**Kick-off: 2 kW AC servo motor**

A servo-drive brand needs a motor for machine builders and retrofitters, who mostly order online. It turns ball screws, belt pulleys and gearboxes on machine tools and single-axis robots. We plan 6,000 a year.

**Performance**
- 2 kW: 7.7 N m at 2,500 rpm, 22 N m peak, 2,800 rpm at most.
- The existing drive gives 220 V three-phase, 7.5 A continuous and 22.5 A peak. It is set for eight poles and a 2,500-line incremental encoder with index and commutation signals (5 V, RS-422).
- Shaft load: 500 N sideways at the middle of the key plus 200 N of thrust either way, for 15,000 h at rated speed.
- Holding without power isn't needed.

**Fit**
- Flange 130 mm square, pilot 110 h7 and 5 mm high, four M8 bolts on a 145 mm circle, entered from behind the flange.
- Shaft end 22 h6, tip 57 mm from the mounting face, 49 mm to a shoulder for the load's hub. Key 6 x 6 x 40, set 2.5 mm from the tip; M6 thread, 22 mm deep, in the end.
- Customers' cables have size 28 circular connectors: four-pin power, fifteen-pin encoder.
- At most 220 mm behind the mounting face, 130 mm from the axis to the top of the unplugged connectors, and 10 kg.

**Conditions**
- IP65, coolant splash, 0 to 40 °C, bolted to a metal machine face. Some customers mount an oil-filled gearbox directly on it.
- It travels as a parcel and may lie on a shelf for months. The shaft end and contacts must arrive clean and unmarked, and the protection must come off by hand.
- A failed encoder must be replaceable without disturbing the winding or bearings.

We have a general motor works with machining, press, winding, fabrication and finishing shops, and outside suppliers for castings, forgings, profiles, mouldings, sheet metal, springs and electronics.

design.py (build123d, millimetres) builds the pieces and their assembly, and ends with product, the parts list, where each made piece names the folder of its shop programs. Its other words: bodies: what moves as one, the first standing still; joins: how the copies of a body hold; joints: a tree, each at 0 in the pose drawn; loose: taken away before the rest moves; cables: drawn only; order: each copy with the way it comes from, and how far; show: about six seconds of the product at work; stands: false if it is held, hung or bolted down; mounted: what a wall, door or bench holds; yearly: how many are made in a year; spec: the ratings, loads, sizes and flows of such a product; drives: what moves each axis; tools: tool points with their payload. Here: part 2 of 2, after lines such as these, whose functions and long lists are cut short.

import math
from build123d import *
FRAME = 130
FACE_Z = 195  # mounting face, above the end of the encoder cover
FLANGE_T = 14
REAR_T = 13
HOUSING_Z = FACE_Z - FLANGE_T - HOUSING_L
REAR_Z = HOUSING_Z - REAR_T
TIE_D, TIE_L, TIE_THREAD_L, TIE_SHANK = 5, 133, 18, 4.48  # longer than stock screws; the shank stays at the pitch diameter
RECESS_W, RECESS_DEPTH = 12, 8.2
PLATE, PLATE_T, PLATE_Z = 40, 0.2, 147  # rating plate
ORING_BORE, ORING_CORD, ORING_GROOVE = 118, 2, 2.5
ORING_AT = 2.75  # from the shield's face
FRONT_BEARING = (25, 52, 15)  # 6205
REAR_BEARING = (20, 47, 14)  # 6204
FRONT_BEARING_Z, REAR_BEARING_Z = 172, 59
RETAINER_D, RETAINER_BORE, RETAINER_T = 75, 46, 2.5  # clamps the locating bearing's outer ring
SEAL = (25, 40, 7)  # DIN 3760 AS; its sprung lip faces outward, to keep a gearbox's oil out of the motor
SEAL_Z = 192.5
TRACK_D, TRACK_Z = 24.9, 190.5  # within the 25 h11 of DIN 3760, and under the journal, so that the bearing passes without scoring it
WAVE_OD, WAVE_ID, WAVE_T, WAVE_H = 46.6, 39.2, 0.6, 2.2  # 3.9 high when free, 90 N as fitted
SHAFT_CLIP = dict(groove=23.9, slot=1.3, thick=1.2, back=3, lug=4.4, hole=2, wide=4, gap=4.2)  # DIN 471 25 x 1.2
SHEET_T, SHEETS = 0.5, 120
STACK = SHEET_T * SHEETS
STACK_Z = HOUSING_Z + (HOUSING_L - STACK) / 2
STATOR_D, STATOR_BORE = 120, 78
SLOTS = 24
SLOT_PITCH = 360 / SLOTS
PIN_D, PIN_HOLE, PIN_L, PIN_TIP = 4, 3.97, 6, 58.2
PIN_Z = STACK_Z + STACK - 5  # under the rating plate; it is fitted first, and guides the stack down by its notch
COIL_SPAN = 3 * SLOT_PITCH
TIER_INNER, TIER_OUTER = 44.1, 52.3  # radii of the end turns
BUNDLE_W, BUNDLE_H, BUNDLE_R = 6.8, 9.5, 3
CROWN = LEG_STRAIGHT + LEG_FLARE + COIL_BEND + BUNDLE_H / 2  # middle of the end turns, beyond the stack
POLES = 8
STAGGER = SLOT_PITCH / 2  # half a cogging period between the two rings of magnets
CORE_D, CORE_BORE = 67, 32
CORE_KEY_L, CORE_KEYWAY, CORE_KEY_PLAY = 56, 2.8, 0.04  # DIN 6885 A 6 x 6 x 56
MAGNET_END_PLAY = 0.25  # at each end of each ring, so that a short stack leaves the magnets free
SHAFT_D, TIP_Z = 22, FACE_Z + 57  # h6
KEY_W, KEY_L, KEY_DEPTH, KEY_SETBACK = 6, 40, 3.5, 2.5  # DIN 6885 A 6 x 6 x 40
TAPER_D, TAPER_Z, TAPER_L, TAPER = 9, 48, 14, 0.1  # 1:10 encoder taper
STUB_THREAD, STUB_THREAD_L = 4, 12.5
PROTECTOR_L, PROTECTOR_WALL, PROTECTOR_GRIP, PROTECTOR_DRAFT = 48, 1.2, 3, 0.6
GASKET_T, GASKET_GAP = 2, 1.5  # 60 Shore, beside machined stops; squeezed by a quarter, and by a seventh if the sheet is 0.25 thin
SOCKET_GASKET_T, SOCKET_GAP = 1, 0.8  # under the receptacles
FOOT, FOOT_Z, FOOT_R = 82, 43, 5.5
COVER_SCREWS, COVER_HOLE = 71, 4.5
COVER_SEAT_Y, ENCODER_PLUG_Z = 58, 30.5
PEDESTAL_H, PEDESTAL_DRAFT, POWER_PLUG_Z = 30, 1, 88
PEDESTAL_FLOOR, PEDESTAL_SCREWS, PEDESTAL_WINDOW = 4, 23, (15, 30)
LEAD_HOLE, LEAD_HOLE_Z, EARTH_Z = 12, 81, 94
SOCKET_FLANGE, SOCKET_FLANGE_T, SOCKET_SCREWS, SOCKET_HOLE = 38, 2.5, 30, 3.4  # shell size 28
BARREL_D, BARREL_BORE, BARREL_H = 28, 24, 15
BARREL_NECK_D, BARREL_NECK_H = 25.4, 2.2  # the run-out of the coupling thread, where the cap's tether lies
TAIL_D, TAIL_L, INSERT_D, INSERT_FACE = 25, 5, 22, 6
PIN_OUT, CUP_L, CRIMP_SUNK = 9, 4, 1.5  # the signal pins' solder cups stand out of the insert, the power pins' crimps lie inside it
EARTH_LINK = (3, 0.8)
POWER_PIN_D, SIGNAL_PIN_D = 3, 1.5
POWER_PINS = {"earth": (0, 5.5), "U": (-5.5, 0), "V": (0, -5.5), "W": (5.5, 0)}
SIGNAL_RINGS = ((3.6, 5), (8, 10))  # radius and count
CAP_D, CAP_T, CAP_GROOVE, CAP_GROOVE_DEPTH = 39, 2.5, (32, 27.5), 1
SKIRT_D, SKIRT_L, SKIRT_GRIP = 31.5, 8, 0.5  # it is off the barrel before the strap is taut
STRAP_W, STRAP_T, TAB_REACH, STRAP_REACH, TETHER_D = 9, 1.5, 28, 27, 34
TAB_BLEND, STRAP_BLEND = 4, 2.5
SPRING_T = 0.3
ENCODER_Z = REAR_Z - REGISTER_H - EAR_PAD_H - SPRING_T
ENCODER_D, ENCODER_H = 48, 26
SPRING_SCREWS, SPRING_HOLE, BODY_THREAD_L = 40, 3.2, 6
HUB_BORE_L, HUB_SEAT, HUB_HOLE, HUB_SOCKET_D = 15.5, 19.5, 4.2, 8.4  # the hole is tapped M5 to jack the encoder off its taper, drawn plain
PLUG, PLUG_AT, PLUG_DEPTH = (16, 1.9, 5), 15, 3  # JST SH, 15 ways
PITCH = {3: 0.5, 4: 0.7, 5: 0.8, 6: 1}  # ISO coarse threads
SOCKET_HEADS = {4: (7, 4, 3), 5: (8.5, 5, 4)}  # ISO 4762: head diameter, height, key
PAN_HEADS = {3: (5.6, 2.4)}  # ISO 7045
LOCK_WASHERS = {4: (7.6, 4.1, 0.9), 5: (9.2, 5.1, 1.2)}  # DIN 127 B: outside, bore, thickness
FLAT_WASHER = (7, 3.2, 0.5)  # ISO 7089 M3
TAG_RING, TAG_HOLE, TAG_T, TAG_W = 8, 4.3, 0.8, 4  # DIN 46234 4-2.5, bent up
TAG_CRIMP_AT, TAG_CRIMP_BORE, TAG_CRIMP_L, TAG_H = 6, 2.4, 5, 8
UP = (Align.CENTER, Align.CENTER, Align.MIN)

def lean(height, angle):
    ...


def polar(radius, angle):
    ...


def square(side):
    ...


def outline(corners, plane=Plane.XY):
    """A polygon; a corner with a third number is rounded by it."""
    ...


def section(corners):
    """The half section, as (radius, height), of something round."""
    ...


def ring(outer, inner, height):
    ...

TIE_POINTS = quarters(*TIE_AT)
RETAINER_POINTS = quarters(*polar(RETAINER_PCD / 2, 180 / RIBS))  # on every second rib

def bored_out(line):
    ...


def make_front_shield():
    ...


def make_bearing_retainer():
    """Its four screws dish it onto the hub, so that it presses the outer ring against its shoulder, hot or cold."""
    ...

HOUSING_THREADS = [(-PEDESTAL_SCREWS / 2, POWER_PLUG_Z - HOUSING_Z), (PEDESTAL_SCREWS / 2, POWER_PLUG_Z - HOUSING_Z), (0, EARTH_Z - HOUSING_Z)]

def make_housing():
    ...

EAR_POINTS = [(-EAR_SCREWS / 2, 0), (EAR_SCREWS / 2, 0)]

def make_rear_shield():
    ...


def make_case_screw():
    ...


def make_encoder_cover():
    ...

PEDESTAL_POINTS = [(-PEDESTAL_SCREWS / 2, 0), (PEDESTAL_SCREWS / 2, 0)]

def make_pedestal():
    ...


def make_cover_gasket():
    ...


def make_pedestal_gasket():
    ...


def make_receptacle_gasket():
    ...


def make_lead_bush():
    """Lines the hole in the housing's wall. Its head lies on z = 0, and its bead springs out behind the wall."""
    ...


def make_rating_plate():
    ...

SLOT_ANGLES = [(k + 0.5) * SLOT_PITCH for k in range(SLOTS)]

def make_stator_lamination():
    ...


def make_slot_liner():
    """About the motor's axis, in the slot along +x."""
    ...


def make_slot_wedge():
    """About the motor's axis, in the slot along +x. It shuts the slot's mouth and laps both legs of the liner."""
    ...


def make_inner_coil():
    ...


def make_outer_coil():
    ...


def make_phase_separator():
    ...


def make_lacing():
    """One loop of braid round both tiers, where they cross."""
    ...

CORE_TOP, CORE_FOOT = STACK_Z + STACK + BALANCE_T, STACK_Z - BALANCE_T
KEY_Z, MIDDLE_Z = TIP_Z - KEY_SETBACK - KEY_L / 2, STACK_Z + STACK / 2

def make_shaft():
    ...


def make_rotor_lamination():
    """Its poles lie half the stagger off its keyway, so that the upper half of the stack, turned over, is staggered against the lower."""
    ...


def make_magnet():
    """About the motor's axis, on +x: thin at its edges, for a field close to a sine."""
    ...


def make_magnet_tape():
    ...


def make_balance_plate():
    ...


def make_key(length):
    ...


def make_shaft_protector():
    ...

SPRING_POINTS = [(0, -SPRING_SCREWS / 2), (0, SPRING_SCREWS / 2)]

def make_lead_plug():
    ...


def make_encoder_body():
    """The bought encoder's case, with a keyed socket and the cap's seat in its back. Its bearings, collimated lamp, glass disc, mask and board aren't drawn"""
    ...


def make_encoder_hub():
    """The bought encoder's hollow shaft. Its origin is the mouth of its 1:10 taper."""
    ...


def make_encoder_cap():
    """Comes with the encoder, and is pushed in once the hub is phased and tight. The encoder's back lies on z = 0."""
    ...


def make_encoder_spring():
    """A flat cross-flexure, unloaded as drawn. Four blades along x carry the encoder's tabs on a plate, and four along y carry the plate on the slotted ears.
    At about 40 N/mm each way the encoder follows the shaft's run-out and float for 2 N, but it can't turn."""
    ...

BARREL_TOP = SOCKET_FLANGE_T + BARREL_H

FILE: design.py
SIGNAL_PINS = [polar(r, 90 + 360 * k / n) for r, n in SIGNAL_RINGS for k in range(n)]


def make_receptacle_shell():
    """The barrel's coupling thread is drawn plain"""
    thread_from = SOCKET_FLANGE_T + BARREL_NECK_H
    with BuildPart() as shell:
        with BuildSketch():
            RectangleRounded(SOCKET_FLANGE, SOCKET_FLANGE, (SOCKET_FLANGE - SOCKET_SCREWS) / 2)
            with Locations(*square(SOCKET_SCREWS)):
                Circle(SOCKET_HOLE / 2, mode=Mode.SUBTRACT)
        extrude(amount=SOCKET_FLANGE_T)
        revolve(bored_out([
            (TAIL_D / 2, -TAIL_L), (TAIL_D / 2, 0), (BARREL_NECK_D / 2, 0), (BARREL_NECK_D / 2, thread_from), (BARREL_D / 2, thread_from),
            (BARREL_D / 2, BARREL_TOP - 0.8), (BARREL_D / 2 - 0.8, BARREL_TOP)]), axis=Axis.Z)
        revolve(bored_out([(INSERT_D / 2, -TAIL_L), (INSERT_D / 2, INSERT_FACE), (BARREL_BORE / 2, INSERT_FACE), (BARREL_BORE / 2, BARREL_TOP)]), axis=Axis.Z, mode=Mode.SUBTRACT)
        with Locations((0, BARREL_BORE / 2, INSERT_FACE)):
            Box(2.5, 2, BARREL_TOP - INSERT_FACE - 1, align=UP)  # keys the plug
    return shell.part


def make_insert(points, d):
    with BuildPart() as insert:
        with BuildSketch(Plane.XY.offset(-TAIL_L)):
            Circle(INSERT_D / 2)
            with Locations(*points):
                Circle(d / 2, mode=Mode.SUBTRACT)
        extrude(amount=TAIL_L + INSERT_FACE)
    return insert.part


def make_earth_link():
    """Part of the power receptacle as sold: it bonds pin 1 to the bare bore of the shell."""
    x, y = POWER_PINS["earth"]
    with BuildPart() as link:
        with BuildSketch():
            with Locations((x, y)):
                Rectangle(EARTH_LINK[0], INSERT_D, align=(Align.CENTER, Align.MIN))
                Circle(POWER_PIN_D / 2 + EARTH_LINK[1])
                Circle(POWER_PIN_D / 2, mode=Mode.SUBTRACT)
            Circle(INSERT_D / 2, mode=Mode.INTERSECT)
        extrude(amount=EARTH_LINK[1])
    return link.part


def make_power_insert():
    with BuildPart() as insert:
        add(make_insert(POWER_PINS.values(), POWER_PIN_D))
        add(make_earth_link(), mode=Mode.SUBTRACT)
    return insert.part


def make_contact(d, back, deep):
    """A round-nosed pin, hollow for its wire from back and over the length deep."""
    tip = INSERT_FACE + PIN_OUT
    with BuildPart() as pin:
        revolve(section([(0, back + deep), (d / 3, back + deep), (d / 3, back), (d / 2, back), (d / 2, tip, 0.4 * d), (0, tip)]), axis=Axis.Z)
    return pin.part


def strap_root(centre, bend, root):
    """The strap widens into the brim with a blend on each side."""
    with BuildPart() as blend:
        with BuildSketch(Plane.XZ):
            with Locations(centre):
                Circle(bend)
                Circle(bend - STRAP_T, mode=Mode.SUBTRACT)
                Rectangle(bend, bend, align=(Align.MIN, Align.MIN), mode=Mode.INTERSECT)
        extrude(amount=STRAP_W / 2 + STRAP_BLEND, both=True)
        with BuildSketch() as plan:
            Circle(CAP_D / 2)
            Rectangle(STRAP_REACH, STRAP_W, align=(Align.MIN, Align.CENTER))
            fillet(plan.vertices().filter_by(lambda v: abs(v.X - root) < 1e-3), STRAP_BLEND)
        extrude(amount=2 * CAP_T, both=True, mode=Mode.INTERSECT)
    return blend.part


def make_dust_cap():
    """Its origin is the barrel's rim. The tether ends in a ring that is stretched over the barrel and drops into the neck behind its thread."""
    bend = (BARREL_H + CAP_T) / 2
    centre = (STRAP_REACH - bend, CAP_T - bend)
    root = polar(CAP_D / 2, math.degrees(math.asin(STRAP_W / CAP_D)))[0]
    with BuildPart() as cap:
        with BuildSketch() as brim:
            Circle(CAP_D / 2)
            with Locations((-TAB_REACH / 2, 0)):
                SlotOverall(TAB_REACH, STRAP_W)
            fillet(brim.vertices().filter_by(lambda v: abs(v.X + root) < 1e-3), TAB_BLEND)
        extrude(amount=CAP_T)
        with BuildSketch(Plane.XY.offset(-BARREL_H)):
            Circle(TETHER_D / 2)
            Rectangle(centre[0], STRAP_W, align=(Align.MIN, Align.CENTER))
            Circle((BARREL_NECK_D - SKIRT_GRIP) / 2, mode=Mode.SUBTRACT)
        extrude(amount=STRAP_T)
        with BuildSketch(Plane.XZ):
            with Locations(centre):
                Circle(bend)
                Circle(bend - STRAP_T, mode=Mode.SUBTRACT)
                Rectangle(2 * bend, 4 * bend, align=(Align.MIN, Align.CENTER), mode=Mode.INTERSECT)
        extrude(amount=STRAP_W / 2, both=True)
        add(strap_root(centre, bend, root))
        grip = (BARREL_D - SKIRT_GRIP) / 2
        revolve(section([(grip, 0), (grip, 1 - SKIRT_L), (grip + 0.6, -SKIRT_L), (SKIRT_D / 2, -SKIRT_L), (SKIRT_D / 2, 0)]), axis=Axis.Z)
        outer, inner, floor = CAP_GROOVE[0] / 2, CAP_GROOVE[1] / 2, CAP_T - CAP_GROOVE_DEPTH
        revolve(section([(inner, CAP_T), (inner + 0.3, floor, 0.6), (outer - 0.3, floor, 0.6), (outer, CAP_T)]), axis=Axis.Z, mode=Mode.SUBTRACT)
    return cap.part


# ================================================================ standard parts
def race_radius(size):
    return size[0] / 2 + 0.16 * (size[1] - size[0])


def ball_track(size, play):
    """The room that the balls sweep."""
    bore, outside, width = size
    with BuildSketch(Plane.XZ) as track:
        with Locations(((bore + outside) / 4, width / 2)):
            Circle(0.14 * (outside - bore) + play)
    return track.sketch


def make_inner_ring(size):
    bore, _, width = size
    edge = 0.03 * width + 0.15
    with BuildPart() as inner:
        revolve(section([(bore / 2, 0, edge), (race_radius(size), 0), (race_radius(size), width), (bore / 2, width, edge)]), axis=Axis.Z)
        revolve(ball_track(size, 0.02), axis=Axis.Z, mode=Mode.SUBTRACT)
    return inner.part


def make_outer_ring(size):
    """With the balls and both shields, which stand back from the ring's faces."""
    bore, outside, width = size
    edge, gap, lip = 0.03 * width + 0.3, race_radius(size) + 0.05, outside / 2 - 0.14 * (outside - bore)
    with BuildPart() as outer:
        revolve(section([
            (gap, 0.3), (lip, 0.3), (lip, 0), (outside / 2, 0, edge), (outside / 2, width, edge), (lip, width), (lip, width - 0.3), (gap, width - 0.3)]), axis=Axis.Z)
        revolve(ball_track(size, 0), axis=Axis.Z)
    return outer.part


def make_shaft_seal():
    """Its air side lies on z = 0, and its lips on their track."""
    r, h, w = TRACK_D / 2, (SEAL[1] - TRACK_D) / 2, SEAL[2]
    case = [(0.93, 0), (1, 0.1), (1, 0.9), (0.93, 1), (0.76, 1), (0.72, 0.95), (0.72, 0.28)]
    lips = [(0.3, 0.28), (0.25, 0.42), (0.3, 0.56), (0.41, 0.6), (0.41, 0.72), (0.3, 0.76), (0.36, 0.8), (0.36, 0.88), (0.3, 0.95), (0.23, 0.95), (0, 0.72),
            (0.205, 0.28), (0.21, 0.18), (0, 0.1), (0, 0.04), (0.22, 0.02), (0.22, 0)]
    with BuildPart() as seal:
        revolve(section([*[(r + a * h, b * w) for a, b in case], *[(r + a * w, b * w) for a, b in lips]]), axis=Axis.Z)
    return seal.part


def make_oring():
    with BuildPart() as oring:
        Torus((ORING_BORE + ORING_CORD) / 2, ORING_CORD / 2)
    return oring.part


def make_wave_washer():
    wave = (WAVE_H - WAVE_T) / 2
    rims = [Edge.make_spline([(*polar(d / 2, a), wave + wave * math.cos(math.radians(3 * a))) for a in range(0, 360, 10)], periodic=True) for d in (WAVE_ID, WAVE_OD)]
    with BuildPart() as washer:
        extrude(Face.make_surface_from_curves(*rims), amount=WAVE_T, dir=(0, 0, 1))
    return washer.part


def make_shaft_circlip(groove, slot, thick, back, lug, hole, wide, gap):
    inner, across = groove / 2, (gap + wide) / 2
    with BuildPart() as clip:
        with BuildSketch() as flat:
            with Locations((0, 0.2 * back)):
                Circle(inner + 0.8 * back)
            with Locations((-across, -0.6 * inner), (across, -0.6 * inner)):
                Rectangle(wide, inner + lug, align=(Align.CENTER, Align.MAX))
            Circle(inner + lug, mode=Mode.INTERSECT)
            Circle(inner, mode=Mode.SUBTRACT)
            Rectangle(gap, inner + 2 * lug, align=(Align.CENTER, Align.MAX), mode=Mode.SUBTRACT)
            fillet(flat.vertices(), 0.15 * back)
            down = math.sqrt((inner + lug - hole) ** 2 - across**2)
            with Locations((-across, -down), (across, -down)):
                Circle(hole / 2, mode=Mode.SUBTRACT)
        extrude(amount=thick)
    return clip.part


def shank(d, length):
    tip = 0.12 * d
    return [(0, -length), (d / 2 - tip, -length), (d / 2, tip - length), (d / 2, 0)]


def make_socket_screw(d, length):
    head, high, key = SOCKET_HEADS[d]
    with BuildPart() as screw:
        revolve(section([*shank(d, length), (head / 2, 0), (head / 2, 0.9 * high), (0.45 * head, high), (0, high)]), axis=Axis.Z)
        with BuildSketch(Plane.XY.offset(high)):
            RegularPolygon(key / 2, 6, major_radius=False)
        extrude(amount=-0.55 * high, mode=Mode.SUBTRACT)
    return screw.part


def make_pan_screw(d, length):
    head, high = PAN_HEADS[d]
    with BuildPart() as screw:
        revolve(section([*shank(d, length), (head / 2, 0), (head / 2, high, 0.55 * high), (0, high)]), axis=Axis.Z)
        for plane in (Plane.XZ, Plane.YZ):
            extrude(outline([(-0.28 * head, high), (-0.08 * head, 0.3 * high), (0.08 * head, 0.3 * high), (0.28 * head, high)], plane), amount=0.06 * head, both=True, mode=Mode.SUBTRACT)
    return screw.part


def make_lock_washer(d):
    outside, bore, thick = LOCK_WASHERS[d]
    with BuildPart() as washer:
        add(ring(outside, bore, thick))
        with Locations(Location((outside / 2, 0, thick / 2), (30, 0, 0))):
            Box(outside / 2 + 1, 0.3, 4 * thick, mode=Mode.SUBTRACT)
    return washer.part


def make_dowel_pin():
    with BuildPart() as pin:
        Cylinder(PIN_D / 2, PIN_L, align=UP)
        chamfer(pin.edges().filter_by(GeomType.CIRCLE), 0.4)
    return pin.part


def make_earth_tag():
    """A ring terminal whose crimp barrel stands upright."""
    outside = TAG_CRIMP_BORE / 2 + TAG_T
    with BuildPart() as tag:
        with BuildSketch():
            Circle(TAG_RING / 2)
            Rectangle(TAG_CRIMP_AT + outside, TAG_W, align=(Align.MIN, Align.CENTER))
            Circle(TAG_HOLE / 2, mode=Mode.SUBTRACT)
        extrude(amount=TAG_T)
        with BuildSketch(Plane.YZ.offset(TAG_CRIMP_AT + outside)):
            Rectangle(TAG_W, TAG_H - TAG_CRIMP_L, align=(Align.CENTER, Align.MIN))
        extrude(amount=-TAG_T)
        with Locations((TAG_CRIMP_AT, 0, TAG_H - TAG_CRIMP_L)):
            add(ring(2 * outside, TAG_CRIMP_BORE, TAG_CRIMP_L))
    return tag.part


# ================================================================ places
def at(z, turn=0):
    return Location((0, 0, z), (0, 0, turn))


def facing_down(x, y, z):
    return Location((x, y, z), (180, 0, 0))


def on_side(y, z, x=0):
    """On the connector side: the piece's z points outward, its y along the shaft."""
    return Location((x, -y, z), (90, 0, 0))


POWER_SEAT_Y = FRAME / 2 + PEDESTAL_H
SEATS = [on_side(POWER_SEAT_Y, POWER_PLUG_Z), on_side(COVER_SEAT_Y, ENCODER_PLUG_Z)]
POWER, SIGNAL = SOCKETS = [seat * Pos(0, 0, SOCKET_GAP) for seat in SEATS]
SHEET_PLACES = [at(STACK_Z + k * SHEET_T) if k < SHEETS // 2 else facing_down(0, 0, STACK_Z + (k + 1) * SHEET_T) for k in range(SHEETS)]
MAGNET_ANGLES = [[k * 360 / POLES + side * STAGGER / 2 for k in range(POLES)] for side in (-1, 1)]  # north and south in turn
CROWNS_Z = (STACK_Z - CROWN, STACK_Z + STACK + CROWN)
COIL_PITCH = 2 * SLOT_PITCH
INNER_ANGLES = [2 * COIL_PITCH * k - 90 for k in range(SLOTS // 4)]
OUTER_ANGLES = [a + COIL_PITCH for a in INNER_ANGLES]
LACE_ANGLES = [a + COIL_PITCH / 2 for a in sorted(INNER_ANGLES + OUTER_ANGLES)]
RETAINER_Z = FRONT_BEARING_Z - RETAINER_T
TIE_SEAT_Z = FACE_Z - RECESS_DEPTH
PLUG_Z = ENCODER_Z - ENCODER_H + PLUG_DEPTH

if __name__ == "__main__":
    stator_sheet, rotor_sheet, magnet = make_stator_lamination(), make_rotor_lamination(), make_magnet()
    liner, wedge, separator, lacing = make_slot_liner(), make_slot_wedge(), make_phase_separator(), make_lacing()
    inner_coil, outer_coil, balance_plate, oring = make_inner_coil(), make_outer_coil(), make_balance_plate(), make_oring()
    shell, gasket, dust_cap = make_receptacle_shell(), make_receptacle_gasket(), make_dust_cap()
    power_pin, signal_pin = make_contact(POWER_PIN_D, CRIMP_SUNK - TAIL_L, 5), make_contact(SIGNAL_PIN_D, -TAIL_L - CUP_L, 2)
    case_screw, cover_screw, pedestal_screw = make_case_screw(), make_socket_screw(4, 16), make_socket_screw(4, 10)
    receptacle_screw, ear_screw, spring_screw = make_pan_screw(3, 10), make_pan_screw(3, 6), make_pan_screw(3, 5)
    retainer_screw = make_socket_screw(4, 12)
    washer_5, washer_4, washer_3 = make_lock_washer(5), make_lock_washer(4), ring(*FLAT_WASHER)

    assembly = Compound(children=[
        at(HOUSING_Z) * make_housing(),  # Housing-1
        at(FACE_Z) * make_front_shield(),  # Front shield-1
        at(HOUSING_Z) * make_rear_shield(),  # Rear shield-1
        *[at(z) * oring for z in (FACE_Z - FLANGE_T - ORING_AT, HOUSING_Z + ORING_AT)],  # Shield O-ring
        *[Pos(x, y, TIE_SEAT_Z) * washer_5 for x, y in TIE_POINTS],  # Case washer
        *[Pos(x, y, TIE_SEAT_Z + LOCK_WASHERS[5][2]) * case_screw for x, y in TIE_POINTS],  # Case screw
        on_side(FRAME / 2, PLATE_Z) * make_rating_plate(),  # Rating plate-1
        *[at(STACK_Z + k * SHEET_T) * stator_sheet for k in range(SHEETS)],  # Stator lamination
        on_side(PIN_TIP, PIN_Z) * make_dowel_pin(),  # Stator pin-1
        *[at(STACK_Z, a) * liner for a in SLOT_ANGLES],  # Slot liner
        *[at(STACK_Z, a) * wedge for a in SLOT_ANGLES],  # Slot wedge
        *[at(MIDDLE_Z, a) * inner_coil for a in INNER_ANGLES],  # Inner coil
        *[at(MIDDLE_Z, a) * outer_coil for a in OUTER_ANGLES],  # Outer coil
        *[at(z, -90) * separator for z in CROWNS_Z],  # Phase separator
        *[at(z, a) * Pos((TIER_INNER + TIER_OUTER) / 2, 0, 0) * lacing for z in CROWNS_Z for a in LACE_ANGLES],  # Lacing
        at(TIP_Z) * make_shaft(),  # Shaft-1
        Location((KEY_DEPTH - SHAFT_D / 2, 0, KEY_Z), (0, -90, 0)) * make_key(KEY_L),  # Key-1
        Location((KEY_DEPTH - CORE_BORE / 2, 0, MIDDLE_Z), (0, -90, 0)) * make_key(CORE_KEY_L),  # Core key-1
        at(TIP_Z) * make_shaft_protector(),  # Shaft protector-1
        *[place * rotor_sheet for place in SHEET_PLACES],  # Rotor lamination
        *[at(STACK_Z + MAGNET_END_PLAY + row * STACK / 2, a) * magnet for row in (0, 1) for a in MAGNET_ANGLES[row]],  # Magnet
        at(STACK_Z + MAGNET_END_PLAY) * make_magnet_tape(),  # Magnet tape-1
        *[at(z) * balance_plate for z in (CORE_FOOT, STACK_Z + STACK)],  # Balance plate
        at(FRONT_BEARING_Z) * make_inner_ring(FRONT_BEARING),  # Front bearing inner-1
        at(FRONT_BEARING_Z) * make_outer_ring(FRONT_BEARING),  # Front bearing outer-1
        at(RETAINER_Z) * make_bearing_retainer(),  # Bearing retainer-1
        *[facing_down(x, y, RETAINER_Z) * washer_4 for x, y in RETAINER_POINTS],  # Retainer washer
        *[facing_down(x, y, RETAINER_Z - LOCK_WASHERS[4][2]) * retainer_screw for x, y in RETAINER_POINTS],  # Retainer screw
        at(FRONT_BEARING_Z + FRONT_BEARING[2]) * make_shaft_circlip(**SHAFT_CLIP),  # Shaft circlip-1
        at(SEAL_Z) * make_shaft_seal(),  # Shaft seal-1
        at(REAR_BEARING_Z) * make_inner_ring(REAR_BEARING),  # Rear bearing inner-1
        at(REAR_BEARING_Z) * make_outer_ring(REAR_BEARING),  # Rear bearing outer-1
        at(REAR_BEARING_Z - WAVE_H) * make_wave_washer(),  # Wave washer-1
        at(ENCODER_Z) * make_encoder_body(),  # Encoder body-1
        at(TAPER_Z) * make_encoder_hub(),  # Encoder hub-1
        facing_down(0, 0, TAPER_Z - HUB_SEAT) * washer_4,  # Hub washer-1
        facing_down(0, 0, TAPER_Z - HUB_SEAT - LOCK_WASHERS[4][2]) * make_socket_screw(STUB_THREAD, 16),  # Hub screw-1
        at(ENCODER_Z - ENCODER_H) * make_encoder_cap(),  # Encoder cap-1
        at(ENCODER_Z) * make_encoder_spring(),  # Encoder spring-1
        *[Pos(x, y, ENCODER_Z + SPRING_T) * spring_screw for x, y in SPRING_POINTS],  # Spring screw
        *[facing_down(x, y, ENCODER_Z) * washer_3 for x, y in EAR_POINTS],  # Ear washer
        *[facing_down(x, y, ENCODER_Z - FLAT_WASHER[2]) * ear_screw for x, y in EAR_POINTS],  # Ear screw
        facing_down(0, PLUG_AT, PLUG_Z) * make_lead_plug(),  # Lead plug-1
        at(REAR_Z - GASKET_T) * make_cover_gasket(),  # Cover gasket-1
        at(0) * make_encoder_cover(),  # Encoder cover-1
        *[facing_down(x, y, FOOT_Z) * washer_4 for x, y in square(COVER_SCREWS)],  # Cover washer
        *[facing_down(x, y, FOOT_Z - LOCK_WASHERS[4][2]) * cover_screw for x, y in square(COVER_SCREWS)],  # Cover screw
        on_side(FRAME / 2, LEAD_HOLE_Z) * make_lead_bush(),  # Lead bush-1
        on_side(FRAME / 2, POWER_PLUG_Z) * make_pedestal_gasket(),  # Pedestal gasket-1
        on_side(FRAME / 2, POWER_PLUG_Z) * make_pedestal(),  # Pedestal-1
        *[on_side(FRAME / 2 + PEDESTAL_FLOOR, POWER_PLUG_Z, x) * washer_4 for x, _ in PEDESTAL_POINTS],  # Pedestal washer
        *[on_side(FRAME / 2 + PEDESTAL_FLOOR + LOCK_WASHERS[4][2], POWER_PLUG_Z, x) * pedestal_screw for x, _ in PEDESTAL_POINTS],  # Pedestal screw
        on_side(FRAME / 2, EARTH_Z) * Rot(0, 0, 90) * make_earth_tag(),  # Earth tag-1
        on_side(FRAME / 2 + TAG_T, EARTH_Z) * washer_4,  # Earth washer-1
        on_side(FRAME / 2 + TAG_T + LOCK_WASHERS[4][2], EARTH_Z) * make_socket_screw(4, 6),  # Earth screw-1
        *[seat * gasket for seat in SEATS],  # Receptacle gasket
        POWER * shell,  # Power receptacle-1
        POWER * make_power_insert(),  # Power insert-1
        POWER * make_earth_link(),  # Earth link-1
        *[POWER * Pos(x, y, 0) * power_pin for x, y in POWER_PINS.values()],  # Power pin
        SIGNAL * shell,  # Encoder receptacle-1
        SIGNAL * make_insert(SIGNAL_PINS, SIGNAL_PIN_D),  # Encoder insert-1
        *[SIGNAL * Pos(x, y, 0) * signal_pin for x, y in SIGNAL_PINS],  # Encoder pin
        *[socket * Pos(x, y, SOCKET_FLANGE_T) * washer_3 for socket in SOCKETS for x, y in square(SOCKET_SCREWS)],  # Receptacle washer
        *[socket * Pos(x, y, SOCKET_FLANGE_T + FLAT_WASHER[2]) * receptacle_screw for socket in SOCKETS for x, y in square(SOCKET_SCREWS)],  # Receptacle screw
        *[socket * Pos(0, 0, BARREL_TOP) * dust_cap for socket in SOCKETS],  # Dust cap
    ])


# ================================================================ product
def copies(name, count, first=1):
    return [f"{name}-{k}" for k in range(first, first + count)]


def made(folder, material, finish, **more):
    return {"folder": folder, "material": material, "finish": finish, **more}


def bought(name, material, finish, grams, **more):
    return {"bought": name, "material": material, "finish": finish, "grams": grams, **more}


def thread(d, start, end, male=False):
    return {"male": male, "d": d, "pitch": PITCH[d], "from": list(start), "to": list(end)}


def put(names, way, travel):
    return {"put": [names] if isinstance(names, str) else names, "from": list(way), "travel": travel}


def wound(names, how="wound"):
    return {"put": names, "in_place": how}


def point(radius, angle, z):
    return [*polar(radius, angle), z]


def along(angle, rise=0):
    return [*polar(1, angle + 90), rise]


TOP, BOTTOM, FRONT = (0, 0, 1), (0, 0, -1), (0, -1, 0)
BLACK = "#1c1c1e paint"
STATOR_SHEETS, ROTOR_SHEETS = copies("Stator lamination", SHEETS), copies("Rotor lamination", SHEETS)
LINERS, WEDGES, MAGNETS = copies("Slot liner", SLOTS), copies("Slot wedge", SLOTS), copies("Magnet", 2 * POLES)
INNER_COILS, OUTER_COILS, LACES = copies("Inner coil", SLOTS // 4), copies("Outer coil", SLOTS // 4), copies("Lacing", SLOTS)
PACKS = {"rear pack": ROTOR_SHEETS[:SHEETS // 2], "front pack": ROTOR_SHEETS[SHEETS // 2:]}
POWER_UNIT = ["Power receptacle-1", "Power insert-1", "Earth link-1", *copies("Power pin", len(POWER_PINS))]
SIGNAL_UNIT = ["Encoder receptacle-1", "Encoder insert-1", *copies("Encoder pin", len(SIGNAL_PINS))]
ENCODER_NAME = "optical servo encoder 48 mm, taper bore 9 mm 1:10, 2500 lines with index and 8-pole U V W tracks, RS-422, 5 V 0.2 A"
POWER_NAME = "circular flange receptacle, shell 28, 4 crimp pins, pin 1 bonded to the shell, 500 V 25 A"
SIGNAL_NAME = "circular flange receptacle, shell 28, 15 pins, 250 V 5 A"
LOCK_WASHER_NAME = "spring lock washer M4, DIN 127 B, 4.1 x 7.6 x 0.9"
WIRE_NAME = "enamelled copper winding wire 2 x 0.85 mm, class F, 33 turns a coil, 220 V 7.5 A"


def slot_at(angle):
    return round(angle / SLOT_PITCH - 0.5) % SLOTS


# With 0.9 T in the gap, 132 turns a phase give about 68 V per 1000 rpm and 1.1 N m/A; 0.98 ohm between lines.
# Winding: the coils follow one another U, V, W every 30 degrees; four in series make a phase, and the phases end in a star.
END_TURNS_Z = CROWNS_Z[0] - BUNDLE_H / 2
FIRST_COILS = {"U": -120, "V": -90, "W": -60}
CRIMPS_H = PEDESTAL_H + SOCKET_GAP - TAIL_L + CRIMP_SUNK
SIGNAL_CUPS_Y = COVER_SEAT_Y + SOCKET_GAP - TAIL_L - CUP_L
LEAD_D, LEAD_BEND = 2.2, 7  # 1.5 mm2 in FEP
# Each lead lies in the pedestal in a loose loop, which lets the receptacle come 35 mm off; the earth's is the slackest.
# Corners as (across, along the shaft, above the housing) from the pedestal's middle; first and last, the heights at which it leaves its start and turns to its pin.
SLACK = {
    "U": (9.5, [(11, -6.5, 13), (10, 11, 13), (-5.5, 14.5, 18)], 20),
    "V": (8, [(11.5, -11, 12.5), (14.5, 4.5, 17), (-4, 12.5, 12)], 18.5),
    "W": (5.5, [(13, -7, 12.5), (13, 13, 8.5), (-4.5, 12.5, 14)], 21.5),
    "earth": (14.5, [(-11.5, 10, 16), (-13, -10, 17.5), (5, -15, 20)], 19.5)}
LOOP = [([15, 13, 9], [1, -0.25, 0]), ([27, -5, 12], [0.1, -1, 0.4]), ([21, -22, 22], [-0.7, -0.6, 0.5]), ([4, -36, 30], [-0.5, -1, 0.15])]  # the encoder lead's way round the encoder
BUNDLE = 0.21  # the cores lie in their loop as the pins do, at this scale
CORE_COLOURS = ["#8fbf2a", "red", "black", "blue", "green", "yellow", "#28406e", "#285a32", "#96822a", "brown", "grey", "white", "#4b3220", "#505050", "#c8c8b4"]


def tier_of(angle):
    return TIER_INNER if (angle + 90) % (2 * COIL_PITCH) == 0 else TIER_OUTER


def jumper(angle):
    """From the coil at this angle to the next of its phase; those that run outward pass over those that run inward."""
    start, end = tier_of(angle), tier_of(angle + 90)
    low = END_TURNS_Z - (1.6 if start < end else 3.6)
    way = [point(start, angle + 7, END_TURNS_Z), point(start, angle + 22, low), point((start + end) / 2, angle + 45, low), point(end, angle + 68, low), point(end, angle + 83, END_TURNS_Z)]
    turns = [along(angle + 7, -0.6), along(angle + 22), along(angle + 45), along(angle + 68), along(angle + 83, 0.6)]
    return {"d": 1.6, "finish": "white plastic", "through": [["frame", p, t] for p, t in zip(way, turns)]}


def star_link(angle):
    """Joins the end of this phase to the end of the next, under the jumpers."""
    start, end = tier_of(angle), tier_of(angle + COIL_PITCH)
    way = [point(start, angle + 4, END_TURNS_Z), point((start + end) / 2, angle + 19, END_TURNS_Z - 5.4), point(end, angle + 34, END_TURNS_Z)]
    turns = [along(angle + 4, -1), along(angle + 19), along(angle + 34, 1)]
    return {"d": 1.6, "finish": "white plastic", "through": [["frame", p, t] for p, t in zip(way, turns)]}


def bent(corners, radius):
    """Points and headings along a line whose corners are rounded."""
    way = [(corners[0], corners[1] - corners[0])]
    for before, corner, after in zip(corners, corners[1:], corners[2:]):
        into, out = (corner - before).normalized(), (after - corner).normalized()
        angle = into.get_angle(out)
        back = lean(radius, angle / 2)
        arc = Edge.make_tangent_arc(corner - into * back, into, corner + out * back)
        way += [(arc @ (k / 3), arc % (k / 3)) for k in range(4)]
    return [["frame", list(p), list(t.normalized())] for p, t in [*way, (corners[-1], corners[-1] - corners[-2])]]


def power_lead(pin, x, z, start, finish):
    """From the place (x, z), start above the housing's face, through its loop to its pin."""
    leaves, loop, turns = SLACK[pin]
    corners = [(x, z - POWER_PLUG_Z, start), (x, z - POWER_PLUG_Z, leaves), *loop, (*POWER_PINS[pin], turns), (*POWER_PINS[pin], CRIMPS_H)]
    return {"d": LEAD_D, "finish": finish, "through": bent([Vector(across, -FRAME / 2 - high, POWER_PLUG_Z + up) for across, up, high in corners], LEAD_BEND)}


def phase_lead(pin, x, z, radius, finish):
    """From the winding at this radius, straight through the bush, (x, z) off its middle."""
    return power_lead(pin, x, LEAD_HOLE_Z + z, radius - FRAME / 2, finish)


def encoder_core(k):
    """From way k of the encoder's plug to pin k of the receptacle, in a loop that lets the cover come 45 mm off."""
    x, z = SIGNAL_PINS[k]
    through = [["frame", [len(SIGNAL_PINS) // 2 - k, PLUG_AT, PLUG_Z - PLUG[2]], BOTTOM]]
    for middle, heading in LOOP:
        side = Vector(0, 0, 1).cross(Vector(heading)).normalized()
        up = Vector(heading).cross(side).normalized()
        through.append(["frame", list(Vector(middle) + (side * x + up * z) * BUNDLE), heading])
    return {"d": 0.7, "finish": f"{CORE_COLOURS[k]} plastic", "through": [*through, ["frame", [x, -SIGNAL_CUPS_Y, ENCODER_PLUG_Z + z], FRONT]]}


product = {
    "name": "AC servo motor 2 kW",
    "yearly": 6000,
    "pieces": {
        "Housing": made("housing", "aluminium 6063-T6", BLACK, threads=[thread(4, (x, -FRAME / 2, z), (x, -STATOR_D / 2, z)) for x, z in HOUSING_THREADS]),
        "Front shield": made("front_shield", "aluminium A356", BLACK),
        "Rear shield": made("rear_shield", "aluminium A356", BLACK, threads=[thread(TIE_D, (x, y, -REAR_T), (x, y, 0)) for x, y in TIE_POINTS]),
        "Encoder cover": made("encoder_cover", "aluminium A380", BLACK),
        "Pedestal": made("pedestal", "aluminium A380", BLACK),
        "Bearing retainer": made("bearing_retainer", "structural steel S355", "zinc steel"),
        "Case screw": made("case_screw", "bolt steel 23MnB4", "nickel", threads=[thread(TIE_D, (0, 0, -TIE_L), (0, 0, TIE_THREAD_L - TIE_L), male=True)]),
        "Shaft": made("shaft", "steel C45", "bright steel"),
        "Stator lamination": made("stator_lamination", "electrical steel M400-50A", "steel"),
        "Rotor lamination": made("rotor_lamination", "electrical steel M400-50A", "steel"),
        "Balance plate": made("balance_plate", "stainless steel 303", "stainless steel"),
        "Slot liner": made("slot_liner", "PET", "#efe9d8 plastic"),
        "Slot wedge": made("slot_wedge", "PET", "#efe9d8 plastic"),
        "Phase separator": made("phase_separator", "PET", "#efe9d8 plastic", flexible=True),
        "Encoder spring": made("encoder_spring", "stainless spring steel 301", "stainless steel", flexible=True),
        "Cover gasket": made("cover_gasket", "rubber NBR", "black rubber"),
        "Pedestal gasket": made("pedestal_gasket", "rubber NBR", "black rubber"),
        "Receptacle gasket": made("receptacle_gasket", "rubber NBR", "black rubber"),
        "Lead bush": made("lead_bush", "rubber NBR", "black rubber"),
        "Dust cap": made("dust_cap", "rubber NBR", "#262628 rubber"),
        "Shaft protector": made("shaft_protector", "LDPE", "#d2d23c plastic", flexible=True),
        "Rating plate": made("rating_plate", "PET", "#c4c4c0 plastic"),
        "Inner coil": bought(WIRE_NAME, "copper", "copper", 79),
        "Outer coil": bought(WIRE_NAME, "copper", "copper", 84),
        "Lacing": bought("glass braid lacing cord 1.5 mm", "fabric", "white fabric", 0.05),
        "Magnet": bought("NdFeB arc magnet N38SH, 22.4 x 29.5 x 4.5", "neodymium", "nickel", 18.5),
        "Magnet tape": bought("glass banding tape 0.3 mm with epoxy resin", "glass fibre tape", "#d9cf9c plastic", 7.5),
        "Key": bought("parallel key DIN6885 A 6 x 6 x 40, steel C45", "steel C45", "bright steel", 10.9),
        "Core key": bought("parallel key DIN6885 A 6 x 6 x 56, steel C45", "steel C45", "bright steel", 15.4),
        # Both bearings are shielded, greased for life and in C3; the names give only their sizes
        "Front bearing inner": {"bought": "BEARING 6205"},
        "Front bearing outer": {"bought": "BEARING 6205"},
        "Rear bearing inner": {"bought": "BEARING 6204"},
        "Rear bearing outer": {"bought": "BEARING 6204"},
        "Shaft circlip": bought("shaft circlip DIN 471 25 x 1.2, groove 23.9 x 1.3", "spring steel", "blackened spring steel", 1.8),
        "Wave washer": bought("wave spring washer for bearing 6204, 46.6 x 39.2 x 0.6, 90 N", "spring steel", "bright steel", 2.3, flexible=True),
        "Shaft seal": bought("rotary shaft seal 25 x 40 x 7, type AS, nbr", "rubber", "black rubber", 11.8),
        "Shield O-ring": {"bought": "ORING 118x2"},
        "Encoder body": bought(ENCODER_NAME, "aluminium", "dark grey plastic", 75, threads=[thread(3, (x, y, 0), (x, y, -BODY_THREAD_L)) for x, y in SPRING_POINTS]),
        "Encoder hub": bought(ENCODER_NAME, "stainless steel", "stainless steel", 28),
        "Encoder cap": bought("push-in closing cap 20 x 12 with bead, EPDM, 120 C", "rubber", "black rubber", 1.7),
        "Lead plug": bought("JST SH plug SHR-15V-S, 15 ways, 50 V 1 A", "PBT", "white plastic", 0.2),
        "Power receptacle": bought(POWER_NAME, "zinc", BLACK, 36),
        "Power insert": bought(POWER_NAME, "bakelite", "black plastic", 5.5),
        "Power pin": bought(POWER_NAME, "brass", "silver", 1),
        "Earth link": bought(POWER_NAME, "brass", "silver", 0.15),
        "Encoder receptacle": bought(SIGNAL_NAME, "zinc", BLACK, 36),
        "Encoder insert": bought(SIGNAL_NAME, "bakelite", "black plastic", 5.5),
        "Encoder pin": bought(SIGNAL_NAME, "brass", "gold", 0.3),
        "Earth tag": bought("crimp ring terminal DIN 46234 M4, 1.5 to 2.5 mm2, bent up 90 deg", "copper, tinned", "tinned", 0.8),

        "Stator pin": {"bought": "ISO2338 4x6"},
        "Cover screw": {"bought": "ISO4762 M4x16", "finish": "nickel"},
        "Pedestal screw": {"bought": "ISO4762 M4x10", "finish": "nickel"},
        "Earth screw": {"bought": "ISO4762 M4x6", "finish": "nickel"},
        "Hub screw": {"bought": "ISO4762 M4x16"},
        "Retainer screw": {"bought": "ISO4762 M4x12"},
        "Receptacle screw": {"bought": "ISO7045 M3x10", "finish": "nickel"},
        "Ear screw": {"bought": "ISO7045 M3x6"},
        "Spring screw": {"bought": "ISO7045 M3x5"},
        "Ear washer": {"bought": "ISO7089 M3"},
        "Receptacle washer": {"bought": "ISO7089 M3", "finish": "nickel"},
        "Case washer": bought("spring lock washer M5, DIN 127 B, 5.1 x 9.2 x 1.2", "zinc steel", "nickel", 0.36),
        "Cover washer": bought(LOCK_WASHER_NAME, "zinc steel", "nickel", 0.19),
        "Pedestal washer": bought(LOCK_WASHER_NAME, "zinc steel", "nickel", 0.19),
        "Retainer washer": bought(LOCK_WASHER_NAME, "zinc steel", "nickel", 0.19),
        "Hub washer": bought(LOCK_WASHER_NAME, "zinc steel", "nickel", 0.19),
        "Earth washer": bought(LOCK_WASHER_NAME, "zinc steel", "nickel", 0.19),
    },
    "bodies": {
        "frame": ["Housing-1"],
        "rotor": ["Shaft-1", "Key-1", "Core key-1", *ROTOR_SHEETS, *MAGNETS, "Magnet tape-1", *copies("Balance plate", 2), "Front bearing inner-1", "Shaft circlip-1",
                  "Rear bearing inner-1", "Encoder hub-1", "Hub washer-1", "Hub screw-1"],
        "protector": ["Shaft protector-1"],
    },
    # Screws without a lock washer, the hub screw, the retainer screws and the stator pin are set with locking compound, which is no join here
    # The receptacle screws have no stop: 0.2 N m squeezes their gaskets by a fifth.
    "joins": [
        *[[a, b, "weld"] for a, b in zip(STATOR_SHEETS, STATOR_SHEETS[1:])],  # five TIG seams in the notches, whose beads aren't drawn
        *[[sheet, "Housing-1", "press"] for sheet in STATOR_SHEETS],  # the housing is heated and shrunk on
        ["Stator pin-1", "Housing-1", "press"],
        # One dip in varnish bonds sheets, liners, wedges, coils and separators wherever they touch; a few of these faces are listed
        *[[liner, STATOR_SHEETS[SHEETS // 2], "glue"] for liner in LINERS],
        *[[coil, pieces[slot_at(a + side * COIL_SPAN / 2)], "glue"] for pieces in (LINERS, WEDGES)
          for coil, a in zip(INNER_COILS + OUTER_COILS, INNER_ANGLES + OUTER_ANGLES) for side in (-1, 1)],
        *[[strip, OUTER_COILS[0], "glue"] for strip in copies("Phase separator", 2)],
        *[[lace, OUTER_COILS[k % (SLOTS // 2) // 2], "tie"] for k, lace in enumerate(LACES)],  # one cord at each end, round both tiers, drawn as loops
        *[[a, b, "weld"] for pack in PACKS.values() for a, b in zip(pack, pack[1:])],  # four laser seams on the crests of the ribs, whose beads aren't drawn
        *[[sheet, "Shaft-1", "press"] for sheet in ROTOR_SHEETS],
        *[[plate, "Shaft-1", "press"] for plate in copies("Balance plate", 2)],
        *[[magnet, ROTOR_SHEETS[SHEETS // 4 + k // POLES * SHEETS // 2], "glue"] for k, magnet in enumerate(MAGNETS)],  # to every sheet under it
        *[["Magnet tape-1", magnet, "glue"] for magnet in MAGNETS],  # by its resin; it lies taut from crown to crown, drawn round
        *[[key, "Shaft-1", "press"] for key in ("Key-1", "Core key-1")],
        ["Front bearing inner-1", "Shaft-1", "press"],
        ["Rear bearing inner-1", "Shaft-1", "press"],
        ["Front bearing outer-1", "Front shield-1", "press"],
        ["Shaft circlip-1", "Shaft-1", "snap"],  # it is set into its groove with pliers
        ["Shaft seal-1", "Front shield-1", "press"],
        ["Encoder hub-1", "Shaft-1", "press"],  # a taper that its screw draws tight
        ["Lead plug-1", "Encoder body-1", "press"],  # it is plugged, and holds by a friction lock
        # Rubber that is pushed in or on by hand, and comes off again
        ["Lead bush-1", "Housing-1", "press"],
        ["Encoder cap-1", "Encoder body-1", "press"],
        ["Dust cap-1", "Power receptacle-1", "press"],
        ["Dust cap-2", "Encoder receptacle-1", "press"],
        ["Rating plate-1", "Housing-1", "glue"],
    ],
    "joints": [
        {"name": "shaft", "type": "hinge", "on": "frame", "moves": "rotor", "at": [0, 0, FACE_Z], "axis": [0, 0, 1]},
        {"name": "protector", "type": "slide", "on": "rotor", "moves": "protector", "at": [0, 0, TIP_Z], "axis": [0, 0, 1], "range": [0, PROTECTOR_L + 10], "loose": True},
    ],
    # 2800 rpm at most, 2500 rated. All twelve coils act on all sixteen magnets; one of each is named
    "drives": [{"joint": "shaft", "by": ["Outer coil-1", "Magnet-1"], "rated": 7.7, "peak": 22, "speed": 16800, "brake": False}],
    "tools": [{"on": "Shaft-1", "at": [0, 0, TIP_Z], "payload_kg": 20}],
    # Rails, both from the servo drive, which also holds the fuses, the overload limit and the stop circuit, and stays in its cabinet:
    #   220 V three-phase, 7.5 A rated and 22.5 A peak: power pins 2, 3, 4 (25 A) -> 1.5 mm2 leads U, V, W -> winding -> star point; pin 1 -> the receptacle's shell, and -> 1.5 mm2 lead -> earth tag on the housing.
    #   5 V, 0.2 A: encoder pins 2 and 3 -> fifteen cores of 0.08 mm2 -> keyed plug -> encoder; A, B, Z, U, V and W return as RS-422 pairs on pins 4 to 15; pin 1 is the screen.
    "cables": [
        phase_lead("U", -2, 1.5, TIER_OUTER + 1, "black plastic"),
        phase_lead("V", 0, -2.3, TIER_INNER + BUNDLE_W / 2, "blue plastic"),
        phase_lead("W", 2, 1.5, TIER_OUTER + 1, "brown plastic"),
        power_lead("earth", 0, EARTH_Z + TAG_CRIMP_AT, TAG_H - 1, "#8fbf2a plastic"),
        *[jumper(first + 90 * k) for first in FIRST_COILS.values() for k in range(3)],
        *[star_link(FIRST_COILS[phase] + 270) for phase in "UV"],
        *[encoder_core(k) for k in range(len(SIGNAL_PINS))],
    ],
    "order": [
        {"group": "stator", "steps": [
            {"put": STATOR_SHEETS[:1]},
            *[put(sheet, TOP, 5) for sheet in STATOR_SHEETS[1:]],
            put(LINERS, TOP, 70),
            put(WEDGES, TOP, 70),  # the coils are wound on a former, and one stroke of the inserter draws them in with their wedges
            wound(OUTER_COILS),
            wound(INNER_COILS),
            put("Phase separator-1", BOTTOM, 15),
            put("Phase separator-2", TOP, 15),
            wound(LACES, "tied")]},
        {"group": "front end", "steps": [
            {"put": ["Front shield-1"]},
            put(["Front bearing outer-1", "Front bearing inner-1"], BOTTOM, 30),
            put("Bearing retainer-1", BOTTOM, 10),
            put(copies("Retainer washer", 4), BOTTOM, 10),
            put(copies("Retainer screw", 4), BOTTOM, 20),
            put("Shield O-ring-1", BOTTOM, 20)]},
        *[{"group": name, "steps": [{"put": pack[:1]}, *[put(sheet, TOP, 5) for sheet in pack[1:]]]} for name, pack in PACKS.items()],  # stacked to height on a keyed mandrel
        {"group": "rotor", "steps": [
            {"put": ["Shaft-1"]},
            put("Balance plate-1", TOP, 170),
            put("Core key-1", (-1, 0, 0), 10),
            *[put(f"@{name}", TOP, 165) for name in PACKS],
            put("Balance plate-2", TOP, 105),  # pressed home before there is a magnet under it
            *[put(magnet, (*polar(1, a), 0), 15) for magnet, a in zip(MAGNETS, MAGNET_ANGLES[0] + MAGNET_ANGLES[1])],
            wound(["Magnet tape-1"]),
            put(["Rear bearing inner-1", "Rear bearing outer-1"], BOTTOM, 40),
            put("@front end", TOP, 95),
            put("Shaft circlip-1", TOP, 70)]},
        {"group": "rear end", "steps": [
            {"put": ["Rear shield-1"]},
            put("Wave washer-1", TOP, 25),
            put("Shield O-ring-2", TOP, 15)]},
        {"group": "encoder", "steps": [
            {"put": ["Encoder body-1", "Encoder hub-1"]},
            put("Encoder spring-1", TOP, 10),
            put(copies("Spring screw", 2), TOP, 10)]},
        {"group": "cover", "steps": [
            {"put": ["Encoder cover-1"]},
            put("Receptacle gasket-2", FRONT, 10),
            put(SIGNAL_UNIT, FRONT, 15),  # with its lead, which is soldered on the bench; the plug passes through the gasket and the pocket
            put(copies("Receptacle washer", 4, 5), FRONT, 20),
            put(copies("Receptacle screw", 4, 5), FRONT, 30)]},
        {"put": ["Housing-1"]},
        put("Stator pin-1", FRONT, 15),
        put("@stator", TOP, 115),  # with the housing at 180 C it has 0.27 of play, and turns until its notch takes the pin
        put("Lead bush-1", FRONT, 15),
        put("@rotor", TOP, 150),
        put("@rear end", BOTTOM, 40),
        put(copies("Case washer", 4), TOP, 20),
        put(copies("Case screw", 4), TOP, 150),
        put("Shaft seal-1", TOP, 65),  # greased, air side first, over a sleeve that covers the keyway and the shoulder
        put("Pedestal gasket-1", FRONT, 10),
        put("Pedestal-1", FRONT, 10),
        put(copies("Pedestal washer", 2), FRONT, 35),
        put(copies("Pedestal screw", 2), FRONT, 45),
        put("Earth tag-1", FRONT, 40),
        put("Earth washer-1", FRONT, 40),
        put("Earth screw-1", FRONT, 40),
        put("Receptacle gasket-1", FRONT, 10),
        put(POWER_UNIT, FRONT, 15),  # its pins are crimped to the leads on the bench, and click into the insert from behind
        put(copies("Receptacle washer", 4), FRONT, 20),
        put(copies("Receptacle screw", 4), FRONT, 30),
        put("@encoder", BOTTOM, 25),  # its hub is still loose on the taper
        put(copies("Ear washer", 2), BOTTOM, 30),
        put(copies("Ear screw", 2), BOTTOM, 35),
        put("Lead plug-1", BOTTOM, 10),
        # Phasing: direct current from U to V holds the rotor on a pole. With the encoder live, its hub is turned by the flats to the edge of track U at the index,
        # and is held there while its screw draws it tight. The ears' slots take out what is left, against the back EMF.
        put("Hub washer-1", BOTTOM, 20),
        put("Hub screw-1", BOTTOM, 35),
        put("Encoder cap-1", BOTTOM, 15),
        put("Cover gasket-1", BOTTOM, 40),
        put("@cover", BOTTOM, 40),
        put(copies("Cover washer", 4), BOTTOM, 45),
        put(copies("Cover screw", 4), BOTTOM, 65),
        put("Key-1", (-1, 0, 0), 10),
        put("Rating plate-1", FRONT, 10),
        put(copies("Dust cap", 2), FRONT, 25),
        put("Shaft protector-1", TOP, 55),
    ],
    "show": [
        {"move": {"protector": PROTECTOR_L + 10}, "seconds": 0.6},
        {"move": {"shaft": 90}, "seconds": 0.6},
        {"move": {"shaft": 180}, "seconds": 0.6},
        {"move": {"shaft": -180}, "seconds": 1.2},
        {"move": {"shaft": 1260}, "seconds": 2.4, "steady": True},
        {"move": {"shaft": 1440}, "seconds": 1.2},
    ],
    "stands": False,
    "mounted": ["Front shield-1"],
    "spec": {
        "size": [FRAME, None, TIP_Z], "grams": 8500, "volts": 220, "watts": 2000, "ip": 65,
        "mates": [["Front shield-1", "PCD 145"], ["Shaft-1", "M6"]],
        "loads": [{"joint": "shaft", "newton_metres": 22}, {"on": "Shaft-1", "newtons": 500, "way": [0, 1, 0], "at": [0, 0, KEY_Z]}],
    },
}
